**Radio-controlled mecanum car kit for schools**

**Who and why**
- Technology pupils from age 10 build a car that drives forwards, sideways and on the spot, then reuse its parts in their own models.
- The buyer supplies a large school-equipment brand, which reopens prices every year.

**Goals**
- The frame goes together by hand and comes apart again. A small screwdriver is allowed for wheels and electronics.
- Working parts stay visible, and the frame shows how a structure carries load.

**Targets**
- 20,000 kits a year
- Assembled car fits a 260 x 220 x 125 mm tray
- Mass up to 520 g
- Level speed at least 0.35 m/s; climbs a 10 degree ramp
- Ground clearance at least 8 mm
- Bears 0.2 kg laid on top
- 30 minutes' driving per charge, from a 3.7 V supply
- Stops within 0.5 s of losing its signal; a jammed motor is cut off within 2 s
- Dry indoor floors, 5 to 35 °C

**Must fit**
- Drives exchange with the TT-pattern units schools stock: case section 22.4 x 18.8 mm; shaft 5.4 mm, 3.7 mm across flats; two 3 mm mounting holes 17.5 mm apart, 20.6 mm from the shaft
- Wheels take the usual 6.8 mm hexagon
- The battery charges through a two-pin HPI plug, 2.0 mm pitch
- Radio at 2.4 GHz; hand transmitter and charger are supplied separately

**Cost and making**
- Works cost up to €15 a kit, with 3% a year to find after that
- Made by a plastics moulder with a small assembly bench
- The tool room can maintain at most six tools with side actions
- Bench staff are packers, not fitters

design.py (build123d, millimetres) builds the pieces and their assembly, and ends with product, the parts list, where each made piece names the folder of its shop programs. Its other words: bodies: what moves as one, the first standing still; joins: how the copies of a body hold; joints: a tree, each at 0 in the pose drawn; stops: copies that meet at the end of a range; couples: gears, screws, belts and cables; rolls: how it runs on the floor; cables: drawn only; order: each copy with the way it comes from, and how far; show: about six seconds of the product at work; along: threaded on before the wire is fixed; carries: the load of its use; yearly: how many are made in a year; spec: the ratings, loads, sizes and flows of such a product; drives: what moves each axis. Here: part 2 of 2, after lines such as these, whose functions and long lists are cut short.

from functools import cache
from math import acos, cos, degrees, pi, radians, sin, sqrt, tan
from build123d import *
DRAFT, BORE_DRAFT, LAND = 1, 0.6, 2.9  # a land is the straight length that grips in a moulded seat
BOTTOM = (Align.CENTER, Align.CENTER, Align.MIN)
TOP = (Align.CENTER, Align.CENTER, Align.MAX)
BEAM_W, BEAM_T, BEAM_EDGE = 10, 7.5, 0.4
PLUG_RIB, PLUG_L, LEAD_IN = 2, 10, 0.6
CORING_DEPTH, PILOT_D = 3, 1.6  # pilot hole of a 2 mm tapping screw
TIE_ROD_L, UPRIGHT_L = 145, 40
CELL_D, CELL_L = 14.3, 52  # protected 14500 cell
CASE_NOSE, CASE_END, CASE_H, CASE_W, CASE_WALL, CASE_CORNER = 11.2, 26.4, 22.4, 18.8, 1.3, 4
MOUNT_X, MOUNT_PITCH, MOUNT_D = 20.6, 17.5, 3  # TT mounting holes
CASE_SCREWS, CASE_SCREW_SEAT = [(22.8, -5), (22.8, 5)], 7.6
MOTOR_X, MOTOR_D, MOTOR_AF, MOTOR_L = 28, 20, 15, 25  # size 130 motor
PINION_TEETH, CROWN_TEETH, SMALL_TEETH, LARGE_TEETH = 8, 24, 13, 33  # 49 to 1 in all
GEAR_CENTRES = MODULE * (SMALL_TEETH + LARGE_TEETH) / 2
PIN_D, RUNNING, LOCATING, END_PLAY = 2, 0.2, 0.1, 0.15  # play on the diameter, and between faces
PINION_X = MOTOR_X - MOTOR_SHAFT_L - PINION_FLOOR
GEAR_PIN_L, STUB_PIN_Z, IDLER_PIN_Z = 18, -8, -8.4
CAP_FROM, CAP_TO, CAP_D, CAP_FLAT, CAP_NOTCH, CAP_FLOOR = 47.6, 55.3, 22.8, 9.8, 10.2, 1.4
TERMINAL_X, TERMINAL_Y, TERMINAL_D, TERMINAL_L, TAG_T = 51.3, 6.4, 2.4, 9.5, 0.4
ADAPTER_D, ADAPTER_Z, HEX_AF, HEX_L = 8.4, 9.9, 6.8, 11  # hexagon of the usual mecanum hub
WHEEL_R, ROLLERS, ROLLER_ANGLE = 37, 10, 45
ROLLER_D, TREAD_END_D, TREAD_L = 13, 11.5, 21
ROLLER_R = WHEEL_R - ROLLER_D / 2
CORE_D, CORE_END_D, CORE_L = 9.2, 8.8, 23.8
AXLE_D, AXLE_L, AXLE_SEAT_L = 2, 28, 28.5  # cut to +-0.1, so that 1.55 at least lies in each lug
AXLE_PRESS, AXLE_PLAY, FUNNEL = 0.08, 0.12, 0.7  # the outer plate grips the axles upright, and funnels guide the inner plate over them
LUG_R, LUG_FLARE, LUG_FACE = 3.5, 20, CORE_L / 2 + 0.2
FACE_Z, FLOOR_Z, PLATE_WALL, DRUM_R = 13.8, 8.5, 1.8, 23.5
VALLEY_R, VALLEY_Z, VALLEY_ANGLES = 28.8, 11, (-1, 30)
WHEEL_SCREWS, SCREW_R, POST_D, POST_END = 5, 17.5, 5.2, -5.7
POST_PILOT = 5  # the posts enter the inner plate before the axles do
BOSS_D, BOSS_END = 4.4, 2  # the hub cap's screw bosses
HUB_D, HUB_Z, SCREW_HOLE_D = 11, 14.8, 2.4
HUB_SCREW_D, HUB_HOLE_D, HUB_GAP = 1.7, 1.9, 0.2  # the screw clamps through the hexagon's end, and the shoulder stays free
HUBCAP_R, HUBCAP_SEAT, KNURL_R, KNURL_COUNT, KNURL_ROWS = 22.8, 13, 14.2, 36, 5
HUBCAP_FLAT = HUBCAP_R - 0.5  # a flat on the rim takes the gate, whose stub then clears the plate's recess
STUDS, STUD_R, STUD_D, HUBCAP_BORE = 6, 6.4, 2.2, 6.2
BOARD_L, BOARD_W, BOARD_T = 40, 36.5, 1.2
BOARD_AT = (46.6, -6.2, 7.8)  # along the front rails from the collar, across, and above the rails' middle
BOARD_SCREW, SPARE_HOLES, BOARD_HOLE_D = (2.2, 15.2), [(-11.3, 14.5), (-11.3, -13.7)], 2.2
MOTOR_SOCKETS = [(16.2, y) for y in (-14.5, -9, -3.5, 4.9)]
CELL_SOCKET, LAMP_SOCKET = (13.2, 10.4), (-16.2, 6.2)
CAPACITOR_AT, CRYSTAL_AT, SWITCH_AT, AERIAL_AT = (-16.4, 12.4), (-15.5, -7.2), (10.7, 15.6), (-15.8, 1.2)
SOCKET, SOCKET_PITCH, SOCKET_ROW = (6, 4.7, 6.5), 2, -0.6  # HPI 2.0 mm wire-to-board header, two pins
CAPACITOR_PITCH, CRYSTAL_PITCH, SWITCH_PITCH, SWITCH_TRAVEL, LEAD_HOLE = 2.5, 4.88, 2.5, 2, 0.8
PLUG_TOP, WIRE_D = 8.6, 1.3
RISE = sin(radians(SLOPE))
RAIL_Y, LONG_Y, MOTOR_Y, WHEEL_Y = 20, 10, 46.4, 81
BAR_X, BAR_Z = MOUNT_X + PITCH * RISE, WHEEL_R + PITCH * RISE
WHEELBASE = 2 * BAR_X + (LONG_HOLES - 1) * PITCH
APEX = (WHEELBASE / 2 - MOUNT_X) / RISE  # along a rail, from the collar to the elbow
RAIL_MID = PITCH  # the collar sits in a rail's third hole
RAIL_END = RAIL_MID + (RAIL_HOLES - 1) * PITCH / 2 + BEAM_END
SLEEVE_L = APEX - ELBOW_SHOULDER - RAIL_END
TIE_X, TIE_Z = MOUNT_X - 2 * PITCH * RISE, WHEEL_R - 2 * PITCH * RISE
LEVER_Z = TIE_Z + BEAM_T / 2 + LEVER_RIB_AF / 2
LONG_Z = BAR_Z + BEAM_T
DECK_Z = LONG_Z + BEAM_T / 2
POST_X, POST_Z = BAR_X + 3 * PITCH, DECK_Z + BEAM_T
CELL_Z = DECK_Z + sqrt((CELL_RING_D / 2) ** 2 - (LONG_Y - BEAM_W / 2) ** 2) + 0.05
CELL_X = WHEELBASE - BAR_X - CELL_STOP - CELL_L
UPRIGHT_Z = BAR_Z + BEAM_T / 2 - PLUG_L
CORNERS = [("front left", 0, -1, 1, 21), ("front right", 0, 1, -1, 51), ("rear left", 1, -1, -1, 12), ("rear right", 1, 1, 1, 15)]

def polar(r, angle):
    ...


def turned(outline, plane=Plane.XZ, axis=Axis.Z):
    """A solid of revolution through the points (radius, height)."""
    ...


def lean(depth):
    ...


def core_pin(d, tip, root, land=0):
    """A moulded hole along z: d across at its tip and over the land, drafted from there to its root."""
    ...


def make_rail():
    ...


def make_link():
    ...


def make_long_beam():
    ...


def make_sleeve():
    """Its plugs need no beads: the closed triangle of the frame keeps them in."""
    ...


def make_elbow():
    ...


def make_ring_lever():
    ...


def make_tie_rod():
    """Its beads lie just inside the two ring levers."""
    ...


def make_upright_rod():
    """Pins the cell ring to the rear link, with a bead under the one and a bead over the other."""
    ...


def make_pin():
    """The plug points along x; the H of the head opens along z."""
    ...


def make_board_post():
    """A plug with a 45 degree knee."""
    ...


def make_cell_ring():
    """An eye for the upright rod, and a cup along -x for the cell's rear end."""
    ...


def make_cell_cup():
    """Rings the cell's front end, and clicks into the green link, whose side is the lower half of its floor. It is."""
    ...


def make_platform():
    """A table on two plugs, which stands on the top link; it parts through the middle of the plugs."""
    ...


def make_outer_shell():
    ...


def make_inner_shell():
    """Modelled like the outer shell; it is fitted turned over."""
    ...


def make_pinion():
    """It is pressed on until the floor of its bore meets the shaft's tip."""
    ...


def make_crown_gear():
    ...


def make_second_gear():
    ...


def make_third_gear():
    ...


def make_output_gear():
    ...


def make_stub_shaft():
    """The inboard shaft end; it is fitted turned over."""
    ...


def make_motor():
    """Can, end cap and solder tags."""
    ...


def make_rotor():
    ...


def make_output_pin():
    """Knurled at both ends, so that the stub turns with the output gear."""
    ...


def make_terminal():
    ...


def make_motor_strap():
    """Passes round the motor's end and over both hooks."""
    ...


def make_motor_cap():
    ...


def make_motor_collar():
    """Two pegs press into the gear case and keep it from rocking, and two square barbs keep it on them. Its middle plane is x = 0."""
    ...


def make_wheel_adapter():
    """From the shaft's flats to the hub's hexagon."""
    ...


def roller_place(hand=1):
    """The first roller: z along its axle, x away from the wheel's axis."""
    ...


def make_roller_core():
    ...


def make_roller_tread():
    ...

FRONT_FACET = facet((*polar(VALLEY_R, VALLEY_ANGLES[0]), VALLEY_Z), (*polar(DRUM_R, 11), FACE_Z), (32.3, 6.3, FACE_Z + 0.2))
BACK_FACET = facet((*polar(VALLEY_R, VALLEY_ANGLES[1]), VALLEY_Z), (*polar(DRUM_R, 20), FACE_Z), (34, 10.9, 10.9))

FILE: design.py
TOOTH_OUTLINE = [polar(DRUM_R - 0.8, VALLEY_ANGLES[0]), polar(VALLEY_R - 0.1, VALLEY_ANGLES[0]), (33.1, 7.3), (30, 11),
                 polar(DRUM_R - 0.8, VALLEY_ANGLES[1] - 2)]


@cache
def lug():
    """Stands square to a roller's end, and holds its axle."""
    root, (x, y) = DRUM_R - ROLLER_R - 2.5, polar(LUG_R, LUG_FLARE - 90)
    with BuildPart() as part:
        with BuildSketch(Plane(roller_place()).offset(LUG_FACE)):
            with BuildLine():
                ThreePointArc((x, y), (LUG_R, 0), (0, LUG_R))
                Polyline((0, LUG_R), (root + 1.5, LUG_R + 0.3), (root, -3), (root + 2, y - (x - root - 2) * tan(radians(LUG_FLARE))), (x, y))
            make_face()
        extrude(amount=12)
        for plane in (FRONT_FACET, BACK_FACET, Plane.XY.offset(FACE_Z)):
            split(bisect_by=plane, keep=Keep.BOTTOM)
    return part.part


@cache
def tooth():
    """The pointed roof over a roller's end."""
    with BuildPart() as part:
        with BuildSketch(Plane.XY.offset(FLOOR_Z)):
            Polygon(*TOOTH_OUTLINE, align=None)
        extrude(amount=FACE_Z - FLOOR_Z, taper=DRAFT)
        for plane in (FRONT_FACET, BACK_FACET):
            split(bisect_by=plane, keep=Keep.BOTTOM)
    return part.part


@cache
def roller_room(play):
    """Clears a roller, and seats its axle in a pocket that opens in a funnel toward the wheel's middle."""
    r, deep = (AXLE_D + play) / 2, AXLE_SEAT_L / 2
    end = deep * RISE
    with BuildPart() as part:
        with BuildSketch(Plane.YZ.offset(ROLLER_R)):
            Polygon((6, 6), (end, end), (end + r * RISE, end - r * RISE), (end + r * RISE + 0.6, 3), (6, 3), align=None)
        extrude(amount=r + FUNNEL, both=True)
        with BuildSketch(Plane(roller_place())):
            Polygon((r, -1), (r, 0.6), (r + FUNNEL, 1.8), (r + FUNNEL + 0.1, 8), (0, 8), (0, -1), align=None)
            mirror(about=Plane.YZ)
        extrude(amount=deep + 1, mode=Mode.INTERSECT)
        with Locations(roller_place()):
            add(turned([(0, -4), (ROLLER_D / 2 + 0.45, -4), (ROLLER_D / 2 + 0.45, 0), (ROLLER_D / 2 + 0.2, 5.5), (TREAD_END_D / 2 + 0.4, TREAD_L / 2),
                        (CORE_END_D / 2 + 0.3, LUG_FACE), (0, LUG_FACE)]))
            Cylinder(r, deep, align=BOTTOM)
    return part.part


@cache
def panels():
    """The shallow recesses in a tooth's back and in the valley beside it."""
    with BuildPart() as part:
        with BuildSketch(Plane.XY.offset(FLOOR_Z)):
            Polygon((24, 8.2), (30.8, 8), (32, 10), (31.2, 12.2), (25.6, 12.8), align=None)
        extrude(amount=FACE_Z)
        split(bisect_by=BACK_FACET.offset(-0.35))
        with BuildSketch(Plane(Rot(0, 0, -4) * Pos((DRUM_R + VALLEY_R) / 2, 0, (FACE_Z + VALLEY_Z) / 2 - 0.45) * Rot(0, 28, 0))):
            Rectangle(2.4, 3.2)
        extrude(amount=3, dir=(0, 0, 1))
    return part.part


@cache
def plate_windows():
    with BuildSketch() as windows:
        with BuildSketch(mode=Mode.PRIVATE) as window:
            Polygon(polar(9.5, -20), polar(21.2, -23), polar(21.2, 0), polar(21.2, 23), polar(9.5, 20), align=None)
            fillet(window.vertices(), 1.5)
        with PolarLocations(0, WHEEL_SCREWS, start_angle=180 / WHEEL_SCREWS):
            add(window.sketch)
    return windows.sketch


@cache
def wheel_plate(play):
    """What both plates share: a dished floor with windows, and a ring of ten pointed lugs, which seat the axles with that play."""
    floor, bore = FLOOR_Z - PLATE_WALL, DRUM_R - PLATE_WALL
    with BuildPart() as part:
        add(turned([(0, floor), (DRUM_R - 0.1, floor), (DRUM_R, FLOOR_Z), (VALLEY_R + 0.05, FLOOR_Z), (VALLEY_R, VALLEY_Z), (DRUM_R, FACE_Z), (0, FACE_Z)]))
        with PolarLocations(0, ROLLERS):
            add(tooth())
        with PolarLocations(0, ROLLERS):
            add(lug())
        with PolarLocations(0, ROLLERS):
            add(roller_room(play), mode=Mode.SUBTRACT)
            add(panels(), mode=Mode.SUBTRACT)
        add(turned([(0, FLOOR_Z), (bore - 0.08, FLOOR_Z), (bore, FACE_Z), (0, FACE_Z)]), mode=Mode.SUBTRACT)
        extrude(plate_windows(), FACE_Z, mode=Mode.SUBTRACT)
    return part.part


@cache
def make_outer_plate_right():
    floor = FLOOR_Z - PLATE_WALL
    with BuildPart() as part:
        add(wheel_plate(-AXLE_PRESS))
        with Locations((0, 0, HUBCAP_SEAT)):
            Cylinder(HUBCAP_R + 0.1, 2, align=BOTTOM, mode=Mode.SUBTRACT)
        with PolarLocations(SCREW_R, WHEEL_SCREWS):
            add(turned([(0, floor), (0, POST_END), (POST_D / 2 - 0.3, POST_END), (POST_D / 2, POST_END + 0.3), (POST_D / 2 + 0.1, BOSS_END - 2),
                        (BOSS_D / 2 + 1.3, BOSS_END - 1), (BOSS_D / 2 + 1.4, floor)]))
            add([core_pin(SCREW_HOLE_D, BOSS_END, POST_END), core_pin(BOSS_D + RUNNING, BOSS_END, FLOOR_Z)], mode=Mode.SUBTRACT)
        Cylinder(4, 2 * FACE_Z, mode=Mode.SUBTRACT)
    return part.part


HUB_FLOOR = HUB_Z + HUB_GAP - HEX_L
SCREW_SEAT = FLOOR_Z - 1.2


@cache
def make_inner_plate_right():
    """Modelled like the outer plate, with +z toward the gearbox."""
    floor, mouth, seat = FLOOR_Z - PLATE_WALL, -POST_END - POST_PILOT, (POST_D + RUNNING) / 2
    with BuildPart() as part:
        add(wheel_plate(AXLE_PLAY))
        add(turned([(0, HUB_FLOOR - PLATE_WALL), (HUB_D / 2 - 0.1, HUB_FLOOR - PLATE_WALL), (HUB_D / 2, floor), (HUB_D / 2, FLOOR_Z),
                    (HUB_D / 2 - 0.1, HUB_Z), (0, HUB_Z)]))
        with BuildSketch(Plane.XY.offset(HUB_Z)):
            RegularPolygon(HEX_AF / 2 + lean(HUB_Z - HUB_FLOOR) / 2, 6, major_radius=False)  # full size at the floor
        extrude(amount=HUB_FLOOR - HUB_Z, taper=BORE_DRAFT / 2, mode=Mode.SUBTRACT)
        Cylinder(HUB_HOLE_D / 2, 2 * FACE_Z, mode=Mode.SUBTRACT)
        with PolarLocations(SCREW_R, WHEEL_SCREWS):
            add(turned([(seat + 0.1, mouth + LEAD_IN), (seat + 0.5, mouth), (seat + 1.2, mouth), (seat + 1.3, floor), (0, floor), (0, -POST_END),
                        (seat, -POST_END)]))
            with Locations((0, 0, FLOOR_Z)):
                CounterBoreHole(SCREW_HOLE_D / 2, SCREW_HOLE_D, FLOOR_Z - SCREW_SEAT, depth=FLOOR_Z)
    return part.part


def other_hand(plate):
    with BuildPart() as part:
        add(plate)
        mirror(about=Plane.XZ, mode=Mode.REPLACE)
    return part.part


@cache
def make_outer_plate_left():
    return other_hand(make_outer_plate_right())


@cache
def make_inner_plate_left():
    return other_hand(make_inner_plate_right())


def diamond(r, half_length, half_angle, z):
    base = [(r - half_length, 0), polar(r, -half_angle), (r + half_length, 0), polar(r, half_angle)]
    with BuildPart() as part:
        with BuildSketch(Plane.XY.offset(z)):
            Polygon(*base, align=None)
        with BuildSketch(Plane.XY.offset(z + 0.7)):
            Polygon(*[(r + (x - r) / 8, y / 8) for x, y in base], align=None)
        loft(ruled=True)
    return part.part


@cache
def make_hub_cap():
    """A dished disc with a ring of diamond points; the wheel's screws go into its bosses."""
    top, dish, bore = FACE_Z + 0.5, FACE_Z - 1, HUBCAP_BORE / 2
    row, step = (HUBCAP_R - KNURL_R - 0.4) / (KNURL_ROWS + 1), 180 / KNURL_COUNT
    steps = [p for k in range(3) for p in ((KNURL_R - 0.3 - k, top - k / 2), (KNURL_R - 0.5 - k, top - (k + 1) / 2))]
    points = [diamond(KNURL_R + 0.2 + (k + 1) * row, 0.94 * row, 0.94 * step, top) for k in range(KNURL_ROWS)]
    with BuildPart() as part:
        add(turned([(bore, dish - 1.4), (KNURL_R - 2.8, dish - 1.4), (KNURL_R - 0.1, HUBCAP_SEAT), (HUBCAP_R, HUBCAP_SEAT), (HUBCAP_R - 0.05, top), *steps,
                    (bore + 1.2, dish), (bore + 1.1, top - 0.3), (bore, top - 0.3)]))
        with PolarLocations(SCREW_R, WHEEL_SCREWS):
            add(turned([(0, BOSS_END), (BOSS_D / 2 - 0.3, BOSS_END), (BOSS_D / 2, BOSS_END + 0.3),
                        (BOSS_D / 2 + lean(HUBCAP_SEAT - BOSS_END), HUBCAP_SEAT), (0, HUBCAP_SEAT)]))
            add(core_pin(PILOT_D + 0.1, HUBCAP_SEAT, BOSS_END), mode=Mode.SUBTRACT)
        with Locations((0, 0, dish)):
            with PolarLocations(STUD_R, STUDS):
                Cone(STUD_D / 2, STUD_D / 2 - 0.1, 1.2, align=BOTTOM)
        add([Rot(0, 0, (2 * i + k) * step) * point for k, point in enumerate(points) for i in range(KNURL_COUNT)])
        split(bisect_by=Plane(Pos(0, HUBCAP_FLAT, HUBCAP_SEAT) * Rot(90 + DRAFT, 0, 0)))
    return part.part


# ---------------------------------------------------------------- electrics and standard parts


def in_row(at, pitch, count=2, along_y=False):
    return [(at[0] + (not along_y) * d, at[1] + along_y * d) for d in ((k - (count - 1) / 2) * pitch for k in range(count))]


SOCKETS = [*MOTOR_SOCKETS, CELL_SOCKET, LAMP_SOCKET]
LEADS = [*[p for x, y in SOCKETS for p in in_row((x, y + SOCKET_ROW), SOCKET_PITCH)], *in_row(CAPACITOR_AT, CAPACITOR_PITCH),
         *in_row(CRYSTAL_AT, CRYSTAL_PITCH, along_y=True),
         *in_row(SWITCH_AT, SWITCH_PITCH, 3), AERIAL_AT]


@cache
def make_receiver_board():
    with BuildPart() as part:
        with BuildSketch():
            Rectangle(BOARD_L, BOARD_W)
            with Locations(BOARD_SCREW, *SPARE_HOLES):
                Circle(BOARD_HOLE_D / 2, mode=Mode.SUBTRACT)
            with Locations(LEADS):
                Circle(LEAD_HOLE / 2, mode=Mode.SUBTRACT)
        extrude(amount=BOARD_T)
    return part.part


def leads(spots):
    with BuildPart() as part:
        with Locations(spots):
            Cylinder(0.3, BOARD_T + 1.2, align=TOP)
    return part.part


SOCKET_WALL, SOCKET_FLOOR = 0.5, 1.6
SOCKET_PINS = in_row((0, SOCKET_ROW), SOCKET_PITCH)


@cache
def make_socket():
    length, width, high = SOCKET
    with BuildPart() as part:
        Box(*SOCKET, align=BOTTOM)
        with Locations((0, 0, SOCKET_FLOOR)):
            Box(length - 2 * SOCKET_WALL, width - 2 * SOCKET_WALL, high, align=BOTTOM, mode=Mode.SUBTRACT)
            with Locations((0, width / 2, 1.2)):
                Box(1, 2, high, align=BOTTOM, mode=Mode.SUBTRACT)
            with Locations(SOCKET_PINS):
                Cylinder(0.25, 3.4, align=BOTTOM)
        with Locations([(x, -width / 2) for x, _ in SOCKET_PINS]):  # a window at the foot of each pin
            Box(1.2, 1.6, 0.6, align=BOTTOM, mode=Mode.SUBTRACT)
        add(leads(SOCKET_PINS))
    return part.part


@cache
def make_lead_plug():
    length, width, high = SOCKET
    with BuildPart() as part:
        with Locations((0, 0, SOCKET_FLOOR)):
            Box(length - 2 * SOCKET_WALL + 0.02, width - 2 * SOCKET_WALL + 0.02, high - SOCKET_FLOOR, align=BOTTOM)
            with Locations((0, width / 2 - 0.4, 1.4)):
                Box(0.8, 0.6, high - SOCKET_FLOOR - 1.4, align=BOTTOM)
        with Locations((0, 0, high)):
            Box(length - 0.1, width - 0.4, PLUG_TOP - high, align=BOTTOM)
        with Locations(SOCKET_PINS):
            Cylinder(0.26, 5.2, align=BOTTOM, mode=Mode.SUBTRACT)
            with Locations((0, 0, PLUG_TOP)):
                Box(1.5, 1.8, 1.2, align=TOP, mode=Mode.SUBTRACT)
    return part.part


@cache
def make_capacitor():
    with BuildPart() as part:
        add(turned([(0, 0), (2.8, 0), (3.15, 0.4), (3.15, 1.2), (2.85, 1.7), (3.15, 2.2), (3.15, 10.5), (2.7, 11), (2.1, 11), (2.1, 10.8), (0, 10.8)]))
        add(leads(in_row((0, 0), CAPACITOR_PITCH)))
    return part.part


@cache
def make_crystal():
    """HC-49S can."""
    with BuildPart() as part:
        with BuildSketch():
            SlotOverall(11, 4.6, rotation=90)
        extrude(amount=0.6)
        with BuildSketch():
            SlotOverall(10.2, 3.8, rotation=90)
        extrude(amount=3.6)
        fillet(part.faces().sort_by(Axis.Z)[-1].edges(), 0.5)
        add(leads(in_row((0, 0), CRYSTAL_PITCH, along_y=True)))
    return part.part


@cache
def make_switch():
    with BuildPart() as part:
        Box(8.5, 3.7, 3.8, align=BOTTOM)
        with Locations((0, 0, 2)):
            Box(3.6 + SWITCH_TRAVEL, 2.6, 1.3, align=BOTTOM, mode=Mode.SUBTRACT)
            Box(1.6 + SWITCH_TRAVEL, 1.7, 3, align=BOTTOM, mode=Mode.SUBTRACT)
        add(leads(in_row((0, 0), SWITCH_PITCH, 3)))
    return part.part


@cache
def make_switch_slider():
    with BuildPart() as part:
        with Locations((0, 0, 2.03)):
            Box(3.5, 2.5, 1.24, align=BOTTOM)
            Box(1.6, 1.6, 5.8, align=BOTTOM)
    return part.part


@cache
def make_aerial():
    """A quarter wave of insulated wire, bent over the board."""
    with BuildPart() as part:
        with BuildLine(Plane.XZ) as path:
            Line((0, 0), (0, 1))
            JernArc((0, 1), (0, 1), 2, -78)
            JernArc((2 - 2 * cos(radians(78)), 1 + 2 * sin(radians(78))), polar(1, 12), 62, -25)
        with BuildSketch():
            Circle(0.55)
        sweep(path=path.line)
        add(leads([(0, 0)]))
    return part.part


@cache
def make_cell():
    r = CELL_D / 2
    return turned([(0, 0), (r - 0.5, 0), (r, 0.5), (r, CELL_L - 0.5), (r - 0.5, CELL_L), (0, CELL_L)])


@cache
def make_dowel(length, d=PIN_D):
    r = d / 2
    return turned([(0, 0), (r - 0.2, 0), (r, 0.2), (r, length - 0.2), (r - 0.2, length), (0, length)])


@cache
def make_screw(d, length):
    """Pan-head tapping screw with a cross recess."""
    head, high = 0.95 * d, 0.83 * d
    with BuildPart() as part:
        add(turned([(0, -length), (0.2, -length), (d / 2, 0.8 * d - length), (d / 2, 0), (head, 0), (head, 0.58 * high), (0.65 * d, high), (0, high)]))
        with Locations((0, 0, high)):
            with PolarLocations(0, 2, angular_range=180):
                Box(d, d / 4, high / 2, align=TOP, mode=Mode.SUBTRACT)
    return part.part


# ---------------------------------------------------------------- places


def frame(origin, x, z):
    return Location(Plane(origin, x_dir=x, z_dir=z))


def on_rail(along, y, above=0, rear=0):
    """A point measured from a collar's plug, up the rails, across, and square above them."""
    x = MOUNT_X + RISE * (along - above)
    return Vector(WHEELBASE - x if rear else x, y, WHEEL_R + RISE * (along + above))


def up_rail(rear):
    return Vector(-RISE if rear else RISE, 0, RISE)


def across(x, z):
    """A link across the car, its holes upright."""
    return frame((x, 0, z), (0, 1, 0), (0, 0, 1))


def meshed(angle, teeth, other_teeth, toward):
    """The angle of the gear that lies in the direction toward from one that stands at angle."""
    return toward + 180 + 180 / other_teeth - (angle - toward) * teeth / other_teeth


FLIP = Rot(180, 0, 0)
SIDES = (-1, 1)
BAR_XS, TIE_XS = (BAR_X, WHEELBASE - BAR_X), (TIE_X, WHEELBASE - TIE_X)
APEX_AT = on_rail(APEX, 0)
BOARD = frame(on_rail(*BOARD_AT), up_rail(0), (-RISE, 0, RISE))
BOARD_TOP = BOARD * Pos(0, 0, BOARD_T)
DRIVES = [frame((rear * WHEELBASE, side * MOTOR_Y, WHEEL_R), (-1 if rear else 1, 0, 0), (0, side, 0)) for _, rear, side, _, _ in CORNERS]
HANDS = [hand for *_, hand, _ in CORNERS]
OUTPUT_ANGLES = [angle for *_, angle in CORNERS]
THIRD_ANGLES = [meshed(a, LARGE_TEETH, SMALL_TEETH, 0) for a in OUTPUT_ANGLES]
SECOND_ANGLES = [meshed(a, LARGE_TEETH, SMALL_TEETH, 180) for a in THIRD_ANGLES]
CROWN_ANGLES = [meshed(a, LARGE_TEETH, SMALL_TEETH, 0) for a in SECOND_ANGLES]
PINION_ANGLES = [a * CROWN_TEETH / PINION_TEETH + 180 / PINION_TEETH for a in CROWN_ANGLES]
SHAFTS = [d * Rot(0, 0, a) for d, a in zip(DRIVES, OUTPUT_ANGLES)]
IDLERS = [d * Pos(GEAR_CENTRES, 0, 0) for d in DRIVES]
WHEELS = [s * Pos(0, 0, WHEEL_Y - MOTOR_Y) for s in SHAFTS]
ROLLER_PLACES = [w * Rot(0, 0, 360 * k / ROLLERS) * roller_place(hand) for w, hand in zip(WHEELS, HANDS) for k in range(ROLLERS)]
RIGHT_WHEELS, LEFT_WHEELS = ([w for w, hand in zip(WHEELS, HANDS) if hand == wanted] for wanted in (1, -1))
TERMINALS = [d * Pos(TERMINAL_X, way * TERMINAL_Y, -MOTOR_AF / 2 - TAG_T) for d in DRIVES for way in SIDES]

if __name__ == "__main__":
    assembly = Compound(children=[
        *[frame(on_rail(RAIL_MID, side * RAIL_Y, 0, rear), up_rail(rear), (0, 1, 0)) * make_rail() for rear in (0, 1) for side in SIDES],  # Rail
        *[frame(on_rail(RAIL_END + SLEEVE_L / 2, side * RAIL_Y, 0, rear), up_rail(rear), (0, -1 if rear else 1, 0)) * make_sleeve() for rear in (0, 1) for side in SIDES],  # Sleeve
        *[frame(on_rail(APEX, side * RAIL_Y), -up_rail(0), (0, -1, 0)) * make_elbow() for side in SIDES],  # Elbow
        *[place * make_link() for place in (*[across(x, BAR_Z) for x in BAR_XS], across(APEX_AT.X, APEX_AT.Z))],  # Blue link
        *[across(x, TIE_Z) * make_link() for x in TIE_XS],  # Yellow link
        across(POST_X, POST_Z - BEAM_T / 2) * make_link(),  # Green link-1
        *[Pos(WHEELBASE / 2, side * LONG_Y, LONG_Z) * make_long_beam() for side in SIDES],  # Long beam
        *[frame((x, side * LONG_Y, DECK_Z), (0, 0, -1), (1, 0, 0)) * make_pin() for x in BAR_XS for side in SIDES],  # Pin
        *[frame((x, 0, LEVER_Z), (0, 0, 1), (1, 0, 0)) * make_ring_lever() for x in TIE_XS],  # Ring lever
        Pos(WHEELBASE / 2, 0, LEVER_Z) * make_tie_rod(),  # Tie rod-1
        frame((BAR_XS[1], 0, UPRIGHT_Z + UPRIGHT_L / 2), (0, 0, 1), (0, 1, 0)) * make_upright_rod(),  # Upright rod-1
        Pos(BAR_XS[1], 0, CELL_Z) * make_cell_ring(),  # Cell ring-1
        Pos(POST_X, 0, POST_Z) * make_cell_cup(),  # Cell cup-1
        Pos(CELL_X, 0, CELL_Z) * Rot(0, 90, 0) * make_cell(),  # Cell-1
        *[Pos(POST_X, side * LONG_Y, POST_Z) * make_board_post() for side in SIDES],  # Board post
        Pos(APEX_AT.X, 0, APEX_AT.Z + BEAM_T / 2) * make_platform(),  # Platform-1
        *[d * Pos(MOUNT_X, 0, 0) * make_motor_collar() for d in DRIVES],  # Motor collar
        *[d * FLIP * make_inner_shell() for d in DRIVES],  # Inner shell
        *[d * make_outer_shell() for d in DRIVES],  # Outer shell
        *[d * Pos(*spot, CASE_SCREW_SEAT) * make_screw(2, 14) for d in DRIVES for spot in CASE_SCREWS],  # Case screw
        *[d * make_motor() for d in DRIVES],  # Motor
        *[d * make_rotor() for d in DRIVES],  # Rotor
        *[d * Pos(PINION_X, 0, 0) * Rot(a, 0, 0) * Rot(0, 90, 0) * make_pinion() for d, a in zip(DRIVES, PINION_ANGLES)],  # Pinion
        *[p * Rot(0, 0, a) * make_crown_gear() for p, a in zip(IDLERS, CROWN_ANGLES)],  # Crown gear
        *[d * Rot(0, 0, a) * make_second_gear() for d, a in zip(DRIVES, SECOND_ANGLES)],  # Second gear
        *[p * Rot(0, 0, a) * make_third_gear() for p, a in zip(IDLERS, THIRD_ANGLES)],  # Third gear
        *[s * make_output_gear() for s in SHAFTS],  # Output gear
        *[s * FLIP * make_stub_shaft() for s in SHAFTS],  # Stub shaft
        *[s * Pos(0, 0, STUB_PIN_Z) * make_output_pin() for s in SHAFTS],  # Output pin
        *[p * Pos(0, 0, IDLER_PIN_Z) * make_dowel(GEAR_PIN_L) for p in IDLERS],  # Idler pin
        *[d * make_motor_strap() for d in DRIVES],  # Motor strap
        *[d * make_motor_cap() for d in DRIVES],  # Motor cap
        *[t * make_terminal() for t in TERMINALS],  # Motor terminal
        *[s * make_wheel_adapter() for s in SHAFTS],  # Wheel adapter
        *[w * make_outer_plate_right() for w in RIGHT_WHEELS],  # Outer plate right
        *[w * make_outer_plate_left() for w in LEFT_WHEELS],  # Outer plate left
        *[w * FLIP * make_inner_plate_right() for w in RIGHT_WHEELS],  # Inner plate right
        *[w * FLIP * make_inner_plate_left() for w in LEFT_WHEELS],  # Inner plate left
        *[w * make_hub_cap() for w in WHEELS],  # Hub cap
        *[p * make_roller_core() for p in ROLLER_PLACES],  # Roller core
        *[p * make_roller_tread() for p in ROLLER_PLACES],  # Roller tread
        *[p * Pos(0, 0, -AXLE_L / 2) * make_dowel(AXLE_L) for p in ROLLER_PLACES],  # Roller axle
        *[w * FLIP * Pos(*polar(SCREW_R, 360 * k / WHEEL_SCREWS), SCREW_SEAT) * make_screw(2.2, 16) for w in WHEELS for k in range(WHEEL_SCREWS)],  # Wheel screw
        *[w * Pos(0, 0, PLATE_WALL - HUB_FLOOR) * make_screw(HUB_SCREW_D, 20) for w in WHEELS],  # Hub screw
        BOARD * make_receiver_board(),  # Receiver board-1
        BOARD_TOP * Pos(BOARD_SCREW) * make_screw(2, 8),  # Board screw-1
        *[BOARD_TOP * Pos(at) * make_socket() for at in SOCKETS],  # Socket
        *[BOARD_TOP * Pos(at) * make_lead_plug() for at in SOCKETS[:-1]],  # Lead plug
        BOARD_TOP * Pos(CAPACITOR_AT) * make_capacitor(),  # Capacitor-1
        BOARD_TOP * Pos(CRYSTAL_AT) * make_crystal(),  # Crystal-1
        BOARD_TOP * Pos(SWITCH_AT) * make_switch(),  # Switch-1
        BOARD_TOP * Pos(SWITCH_AT) * Pos(-SWITCH_TRAVEL / 2, 0) * make_switch_slider(),  # Switch slider-1
        BOARD_TOP * Pos(AERIAL_AT) * Rot(0, 0, -3) * make_aerial(),  # Aerial-1
    ])

GREEN, BLUE, YELLOW, GREY = "#62c83c plastic", "#1f86e0 plastic", "#f7b814 plastic", "#646463 plastic"


def made(folder, material, finish, **more):
    return {"folder": folder, "material": material, "finish": finish, **more}


def xyz(vector):
    return [round(v, 3) + 0.0 for v in vector]


def spot(place, *at):
    return (place * Pos(*at)).position


def way_of(place, *direction):
    return spot(place, *direction) - place.position


def put(copies, way=None, travel=30, **more):
    return {"put": copies if isinstance(copies, list) else [copies], **({"from": xyz(way), "travel": travel} if way is not None else {}), **more}


def group(name, *steps):
    return {"group": name, "steps": list(steps)}


def numbered(name, corner, each):
    return [f"{name}-{(corner - 1) * each + k + 1}" for k in range(each)]


def wire(colour, points, start):
    """A lead through the points; it leaves the first along start."""
    ways = [start, *[(c - b).normalized() + (b - a).normalized() for a, b, c in zip(points, points[1:], points[2:])], points[-1] - points[-2]]
    return {"d": WIRE_D, "finish": f"{colour} plastic", "through": [["frame", xyz(p), xyz(w.normalized())] for p, w in zip(points, ways)]}


def lead_pair(socket, route, ends):
    """Black and red, side by side from a plug along the route to their own last points."""
    beside, apart = up_rail(0), []
    for before, after in zip([spot(BOARD_TOP, *socket, PLUG_TOP), *route], [*route[1:], (ends[0][0] + ends[1][0]) / 2]):
        ahead = (after - before).normalized()
        beside = (beside - ahead * beside.dot(ahead)).normalized()
        apart.append(beside * (WIRE_D / 2 + 0.2))
    return [wire(colour, [*[spot(BOARD_TOP, socket[0] + x, socket[1] + y, PLUG_TOP + z) for z in (-1.2, 4)],
                          *[p + a * way for p, a in zip(route, apart)], *end], way_of(BOARD, 0, 0, 1))
            for colour, way, (x, y), end in zip(("black", "red"), SIDES, SOCKET_PINS, sorted(ends, key=lambda end: end[0].dot(beside)))]


UP, SIDEWAYS = Vector(0, 0, 1), Vector(0, 1, 0)
STAGE = LARGE_TEETH / SMALL_TEETH
bodies, joints, couples, drives, joins, unit_groups, fitting = {"frame": ["Rail-1"], "switch": ["Switch slider-1"]}, [], [], [], [], [], []
for i, ((corner, rear, side, hand, _), drive, idler) in enumerate(zip(CORNERS, DRIVES, IDLERS), 1):
    out, along = SIDEWAYS * side, way_of(drive, 1, 0, 0)
    outer, inner = (f"{plate} plate {'right' if hand > 0 else 'left'}-{HANDS[:i].count(hand)}" for plate in ("Outer", "Inner"))
    cores, treads, axles = (numbered(name, i, ROLLERS) for name in ("Roller core", "Roller tread", "Roller axle"))
    terminals, wheel_screws = numbered("Motor terminal", i, 2), numbered("Wheel screw", i, WHEEL_SCREWS)
    wheel, third, second, crown, rotor = (f"{corner} {name}" for name in ("wheel", "third gear", "second gear", "crown gear", "rotor"))
    on_shaft = [f"{name}-{i}" for name in ("Output gear", "Output pin", "Stub shaft", "Wheel adapter", "Hub cap", "Hub screw")]
    bodies |= {wheel: [*on_shaft, outer, inner, *axles, *wheel_screws],
               third: [f"Third gear-{i}"], second: [f"Second gear-{i}"], crown: [f"Crown gear-{i}"], rotor: [f"Rotor-{i}", f"Pinion-{i}"]}
    joints += [{"name": name, "type": "hinge", "on": "frame", "moves": name, "at": xyz(at.position), "axis": xyz(axis)}
               for name, at, axis in ((wheel, drive, SIDEWAYS), (third, idler, SIDEWAYS), (second, drive, SIDEWAYS), (crown, idler, SIDEWAYS),
                                      (rotor, drive * Pos(MOTOR_X, 0), along * side))]
    couples += [{"follows": third, "drive": wheel, "ratio": -STAGE, "between": [f"Third gear-{i}", f"Output gear-{i}"]},
                {"follows": second, "drive": third, "ratio": -STAGE, "between": [f"Second gear-{i}", f"Third gear-{i}"]},
                {"follows": crown, "drive": second, "ratio": -STAGE, "between": [f"Crown gear-{i}", f"Second gear-{i}"]},
                {"follows": rotor, "drive": crown, "ratio": CROWN_TEETH / PINION_TEETH, "between": [f"Pinion-{i}", f"Crown gear-{i}"]}]
    # 1.6 mN m stalled and 5,900 rpm free, through greased gears of 49 to 1 at 65 %: rated at 0.57 A, peak at 1.2 A
    # a full cell gives one stalled wheel 0.046 N m, and four at once 0.038 each
    drives.append({"joint": wheel, "by": [f"Motor-{i}", f"Rotor-{i}"], "rated": 0.02, "peak": 0.05, "speed": 720})
    joins += [[f"{a}-{i}", f"{b}-{i}", how] for a, b, how in (
        ("Rail", "Sleeve", "press"), ("Motor collar", "Rail", "press"), ("Motor collar", "Outer shell", "snap"), ("Motor collar", "Inner shell", "press"),
        ("Output pin", "Stub shaft", "press"), ("Output pin", "Output gear", "press"), ("Pinion", "Rotor", "press"),
        ("Motor cap", "Motor", "press"), ("Motor strap", "Outer shell", "snap"), ("Motor strap", "Inner shell", "snap"))]
    joins += [[f"Elbow-{(side + 3) // 2}", f"Sleeve-{i}", "press"],
              [f"Blue link-{rear + 1}", f"Rail-{i}", "press"], [f"Yellow link-{rear + 1}", f"Rail-{i}", "press"],
              [f"Pin-{i}", f"Long beam-{(side + 3) // 2}", "press"], [f"Pin-{i}", f"Blue link-{rear + 1}", "press"],
              *[[t, f"Motor-{i}", "solder"] for t in terminals],
              *[[t, c, "overmould"] for t, c in zip(treads, cores)]]
    rollers = [f"{corner} roller {k + 1}" for k in range(ROLLERS)]
    for name, core, tread, axle, place in zip(rollers, cores, treads, axles, ROLLER_PLACES[(i - 1) * ROLLERS:]):
        bodies[name] = [core, tread]
        joints.append({"name": name, "type": "hinge", "on": wheel, "moves": name, "at": xyz(place.position), "axis": xyz(way_of(place, 0, 0, 1))})
    # teeth, pins and both bearings are given 0.2 g of silicone grease before the outer shell goes on
    unit_groups += [
        group(f"{corner} drive", put(f"Inner shell-{i}"), put(f"Idler pin-{i}", out),
              group(f"{corner} stub", put(f"Stub shaft-{i}"), put(f"Output pin-{i}", out)), put(f"@{corner} stub", out),
              put(f"Crown gear-{i}", out), put(f"Second gear-{i}", out),
              group(f"{corner} motor", put([f"Motor-{i}", f"Rotor-{i}"]), put(terminals, -out), put(f"Pinion-{i}", -along)), put(f"@{corner} motor", out),
              put(f"Third gear-{i}", out), put(f"Output gear-{i}", out), put(f"Outer shell-{i}", out), put(numbered("Case screw", i, 2), out),
              put(f"Motor strap-{i}", along), put(f"Motor cap-{i}", along)),
        *[group(name, put(core), put(tread, way_of(place, 0, 0, 1)), put(axle, way_of(place, 0, 0, 1)))
          for name, core, tread, axle, place in zip(rollers, cores, treads, axles, ROLLER_PLACES[(i - 1) * ROLLERS:])],
        group(f"{corner} wheel", put(f"Hub cap-{i}"), put(outer, -out), put([f"@{name}" for name in rollers], -out, 35), put(inner, -out),
              put(wheel_screws, -out))]
    fitting += [put(f"Motor collar-{i}", out), put(f"@{corner} drive", path=[xyz(out * (CASE_W / 2 - 0.1)), xyz(along * 40), xyz(out * 30)]),
                put(f"Wheel adapter-{i}", out), put(f"@{corner} wheel", out, 40), put(f"Hub screw-{i}", out, 45)]

BOARD_UP = way_of(BOARD, 0, 0, 1)
SOLDERED = [*numbered("Socket", 1, len(SOCKETS)), "Capacitor-1", "Crystal-1", "Aerial-1"]
PLUGS = numbered("Lead plug", 1, len(SOCKETS) - 1)
joins += [*[["Blue link-3", f"Elbow-{k}", "press"] for k in (1, 2)],
          *[[f"Ring lever-{k}", other, "press"] for k in (1, 2) for other in (f"Yellow link-{k}", "Tie rod-1")],
          *[[f"Board post-{k}", other, "press"] for k in (1, 2) for other in ("Green link-1", f"Long beam-{k}")],
          ["Upright rod-1", "Blue link-2", "press"], ["Upright rod-1", "Cell ring-1", "press"], ["Cell cup-1", "Green link-1", "press"],
          ["Platform-1", "Blue link-3", "press"],
          ["Cell-1", "Cell ring-1", "press"],  # the slit cup's four fingers spring on it
          *[[part, "Receiver board-1", "solder"] for part in (*SOLDERED, "Switch-1")],
          *[[lead, f"Socket-{k}", "press"] for k, lead in enumerate(PLUGS, 1)]]  # a lead's plug holds by its contacts and friction lock
joints.append({"name": "switch", "type": "slide", "on": "frame", "moves": "switch", "at": xyz(spot(BOARD_TOP, *SWITCH_AT, 2.6)), "axis": xyz(up_rail(0)),
               "range": [0, SWITCH_TRAVEL], "holds_by": ["Switch slider-1", "Switch-1"]})

order = [
    *unit_groups,
    # bought with its parts on
    group("receiver", put("Receiver board-1"), *[put(part, BOARD_UP, 20) for part in SOLDERED], put(["Switch-1", "Switch slider-1"], BOARD_UP, 20)),
    group("deck", put("Long beam-1"), put("Blue link-1", -UP), put("Pin-1", UP), put("Blue link-2", -UP), put("Pin-3", UP),
          put("Long beam-2", UP), put(["Pin-2", "Pin-4"], UP),
          put("Green link-1", UP), put(["Board post-1", "Board post-2"], UP)),
    group("battery", put("Cell ring-1"), put("Cell-1", Vector(-1, 0, 0)), put("Cell cup-1", Vector(-1, 0, 0))),
    group("tie", put("Tie rod-1"), put("Ring lever-1", Vector(-1, 0, 0)), put("Ring lever-2", Vector(1, 0, 0)), put(["Yellow link-1", "Yellow link-2"], -UP)),
    group("left side", put("Elbow-1"), *[put(f"{name}-{2 * rear + 1}", -up_rail(rear)) for rear in (0, 1) for name in ("Sleeve", "Rail")]),
    put("Elbow-2"), *[put(f"{name}-{2 * rear + 2}", -up_rail(rear)) for rear in (0, 1) for name in ("Sleeve", "Rail")],
    put("@deck", -SIDEWAYS), put("@tie", -SIDEWAYS), put("Blue link-3", -SIDEWAYS), put("@left side", -SIDEWAYS),
    *fitting,
    put("@battery", path=[[0, 0, PLUG_L + 0.5], [100, 0, 0]]), put("Upright rod-1", UP, 45),
    put("@receiver", BOARD_UP), put("Board screw-1", BOARD_UP), put(PLUGS, BOARD_UP, 20), put("Platform-1", UP)]

# Supply: one cell, 3.7 V, on socket J5: 1 A on the level, 2.3 A at rated torque, 3.2 A as four motors start (3.6 A when full), for some 2 s at most.
# Its own protection cuts a short at 6 A, and reads its thermistor. It is charged off the board, by a separate USB charger that takes its plug.
# Motor rail, 3.7 V: behind a resettable fuse (holds 2.6 A, trips at 5 A) and a transistor that the slide switch works; off cuts all drives.
# Logic rail, 2.2 V, 20 mA: radio and controller; four stalled motors leave 2.8 V on the motor rail, and 2.4 V when the cell is down to 3.2 V.
# The controller brakes a motor before it reverses it, stops all 0.4 s after the signal is lost, and reads a shunt under each bridge:
# a motor over 0.65 A is rested for 10 s, so that a jammed one is off in about 1 s and takes 0.3 W on average.
# Motors, 1.2 A stalled each, on bridges of 1.8 A: J1 front left, J2 front right, J3 rear left, J4 rear right; 26 AWG leads. The lamp socket is empty.
# All four drives are alike: red runs from the socket's pin 1 to the motor's plus tag. Plus on red runs a right wheel forward and a left one back,
# so the controller feeds J1 and J3 the other way round.
# Routes: along the front rails, across, and above them; the last is the cell's.
ROUTES = [
    [(66.5, -18.5, 27.5), (72.5, -14, 25), (69, -13, 4), (64.5, -14.5, -6), (54, -20, -14.5), (43.5, -26.5, -20)],
    [(65, -10, 31.5), (68, 0, 31.5), (70.5, 9, 17), (70.5, 12, 3), (69, 13.5, -8), (58, 19.5, -16), (45, 26.5, -22)],
    [(67.5, -10, 29.5), (76, -15, 27.5), (75, -11, 14), (70.5, -7.5, 3), (69, -11, -9), (66, -19, -22), (64, -25, -33)],
    [(67, -0.5, 27.5), (75.5, 2.5, 25.5), (72, 4.5, 3.5), (71, 11, -9), (68, 19, -24), (63, 26.5, -37.5)],
    [(59.5, 8, 27.5), (58.5, 18.5, 24), (57.5, 14, 6.5), (58.5, 11.5, -2)]]
TO_TERMINALS = [[[spot(drive, TERMINAL_X + 8, way * TERMINAL_Y, -CAP_NOTCH - 4) + UP * 4,
                  spot(drive, TERMINAL_X + TERMINAL_D / 2, way * TERMINAL_Y, -CAP_NOTCH - 2.5)] for way in SIDES] for drive in DRIVES]
TO_CELL = [[Vector(CELL_X + x, 3, CELL_Z + CELL_D / 2 + 4), Vector(CELL_X + x, 0, CELL_Z + CELL_D / 2)] for x in (1, 2.6)]
LEAD_ENDS = [*TO_TERMINALS, TO_CELL]
cables = [lead for socket, route, ends in zip(SOCKETS, ROUTES, LEAD_ENDS) for lead in lead_pair(socket, [on_rail(*p) for p in route], ends)]

WHEEL_JOINTS = [f"{corner} wheel" for corner, *_ in CORNERS]
MOTOR = "brushed DC motor 130 with knurled shaft, 3 to 6 V, 1.2 A stalled, clockwise seen from the shaft, with tube terminals and plugged 26 AWG leads on"
SWITCH = "slide switch SS12D00 50 V 0.5 A"
product = {
    "name": "Snap-together mecanum RC car",
    "yearly": 20000,
    "pieces": {
        "Rail": made("rail", "PP", GREEN),
        "Sleeve": made("sleeve", "PP", GREEN),
        "Elbow": made("elbow", "PP", BLUE),
        "Blue link": made("link", "PP", BLUE),
        "Yellow link": made("link", "PP", YELLOW),
        "Green link": made("link", "PP", GREEN),
        "Long beam": made("long_beam", "PP", BLUE),
        "Pin": made("pin", "PP", GREEN),
        "Ring lever": made("ring_lever", "PP", GREEN),
        "Tie rod": made("tie_rod", "PP", BLUE),
        "Upright rod": made("upright_rod", "PP", BLUE),
        "Cell ring": made("cell_ring", "PP", GREEN),
        "Cell cup": made("cell_cup", "PP", GREEN),
        "Board post": made("board_post", "PP", YELLOW),
        "Platform": made("platform", "PP", GREEN),
        "Motor collar": made("motor_collar", "PP", YELLOW),
        "Motor cap": made("motor_cap", "PP", BLUE),
        "Motor strap": made("motor_strap", "TPU", "clear", flexible=True),
        "Wheel adapter": made("wheel_adapter", "PP", GREEN),
        "Inner shell": made("inner_shell", "ABS", "clear"),
        "Outer shell": made("outer_shell", "ABS", "clear"),
        "Pinion": made("pinion", "acetal (POM)", "white plastic"),
        "Crown gear": made("crown_gear", "PA6", "white plastic"),
        "Second gear": made("second_gear", "acetal (POM)", "white plastic"),
        "Third gear": made("third_gear", "PA6", "white plastic"),
        "Output gear": made("output_gear", "acetal (POM)", "white plastic"),
        "Stub shaft": made("stub_shaft", "acetal (POM)", "white plastic"),
        "Outer plate right": made("outer_plate_right", "ABS", GREY),
        "Outer plate left": made("outer_plate_left", "ABS", GREY),
        "Inner plate right": made("inner_plate_right", "ABS", GREY),
        "Inner plate left": made("inner_plate_left", "ABS", GREY),
        "Hub cap": made("hub_cap", "ABS", "#76777a plastic"),
        "Roller core": made("roller_core", "PP", "white plastic"),
        "Roller tread": made("roller_tread", "TPE", "black rubber"),
        "Receiver board": {"bought": "receiver board to this model, FR4 40 x 36.5 x 1.2, with its parts soldered on", "material": "FR4",
                           "finish": "#d2b274 plastic", "grams": 3.3},
        "Motor": {"bought": MOTOR, "material": "steel", "finish": "zinc steel", "grams": 11},
        "Rotor": {"bought": MOTOR, "material": "steel", "finish": "steel", "grams": 6},
        "Motor terminal": {"bought": "tinned brass tube terminal 2.4 x 9.5, comes soldered on the motor", "material": "brass", "finish": "nickel", "grams": 0.15},
        "Cell": {"bought": "lithium-ion cell 14500, 3.7 V 800 mAh, with plugged two-wire lead and protection circuit (cuts off at 6 A, and at 60 C by its own thermistor)",
                 "material": "steel", "finish": "#b77ad0 plastic", "grams": 20},
        "Socket": {"bought": "socket TE HPI 440054-2, wire-to-board connector, 2 pins at 2.0, 3 A", "material": "PA6", "finish": "#ece6d4 plastic", "grams": 0.15},
        "Lead plug": {"bought": "plug TE HPI 440129-2, wire-to-board connector with crimp contacts, 3 A, comes on the leads of motor and cell", "material": "PA6", "finish": "#ece6d4 plastic", "grams": 0.1},
        "Capacitor": {"bought": "electrolytic capacitor 470 uF 10 V, 6.3 x 11", "material": "aluminium", "finish": "black plastic", "grams": 0.5},
        "Crystal": {"bought": "crystal 16 MHz HC-49S", "material": "steel", "finish": "nickel", "grams": 0.5},
        "Switch": {"bought": SWITCH, "material": "steel", "finish": "nickel", "grams": 0.3},
        "Switch slider": {"bought": SWITCH, "material": "PA6", "finish": "black plastic", "grams": 0.05},
        "Aerial": {"bought": "insulated wire 24 AWG, 31 long, as 2.4 GHz aerial", "material": "copper", "finish": "white plastic", "grams": 0.1},
        "Output pin": {"bought": "steel pin 2.5 x 18, length +-0.1, both ends knurled", "material": "steel", "finish": "steel", "grams": 0.7},
        "Idler pin": {"bought": "ISO2338 2x18"},
        "Roller axle": {"bought": "toy axle, polished steel wire 2 x 28, length +-0.1, ends chamfered", "material": "steel", "finish": "steel", "grams": 0.7},
        "Case screw": {"bought": "TAPPING 2x14"},
        "Wheel screw": {"bought": "TAPPING 2.2x16", "finish": "brass"},
        "Hub screw": {"bought": "TAPPING 1.7x20"},
        "Board screw": {"bought": "TAPPING 2x8"},
    },
    "bodies": bodies,
    "joins": joins,
    "joints": joints,
    "couples": couples,
    "drives": drives,
    "stops": [{"joint": "switch", "at": at, "between": ["Switch slider-1", "Switch-1"]} for at in (0, SWITCH_TRAVEL)],
    "rolls": {"along": [-1, 0, 0], "wheels": [[name, *numbered("Roller tread", i, ROLLERS)] for i, name in enumerate(WHEEL_JOINTS, 1)]},
    "cables": cables,
    "order": order,
    "carries": [{"on": ["Platform-1"], "newtons": 2}],
    "show": [{"move": {"switch": SWITCH_TRAVEL}, "seconds": 0.4},
             {"move": {"roll": 230}, "seconds": 1.8},
             {"move": {"roll": -120, **{name: 720 for name in bodies if "roller" in name}}, "seconds": 2.6},
             {"move": {"roll": 0}, "seconds": 1.2}],
    "spec": {"grams": 467, "volts": 3.7, "size": [229, 192, None], "loads": [{"joint": WHEEL_JOINTS[0], "newton_metres": drives[0]["peak"]}]},
}
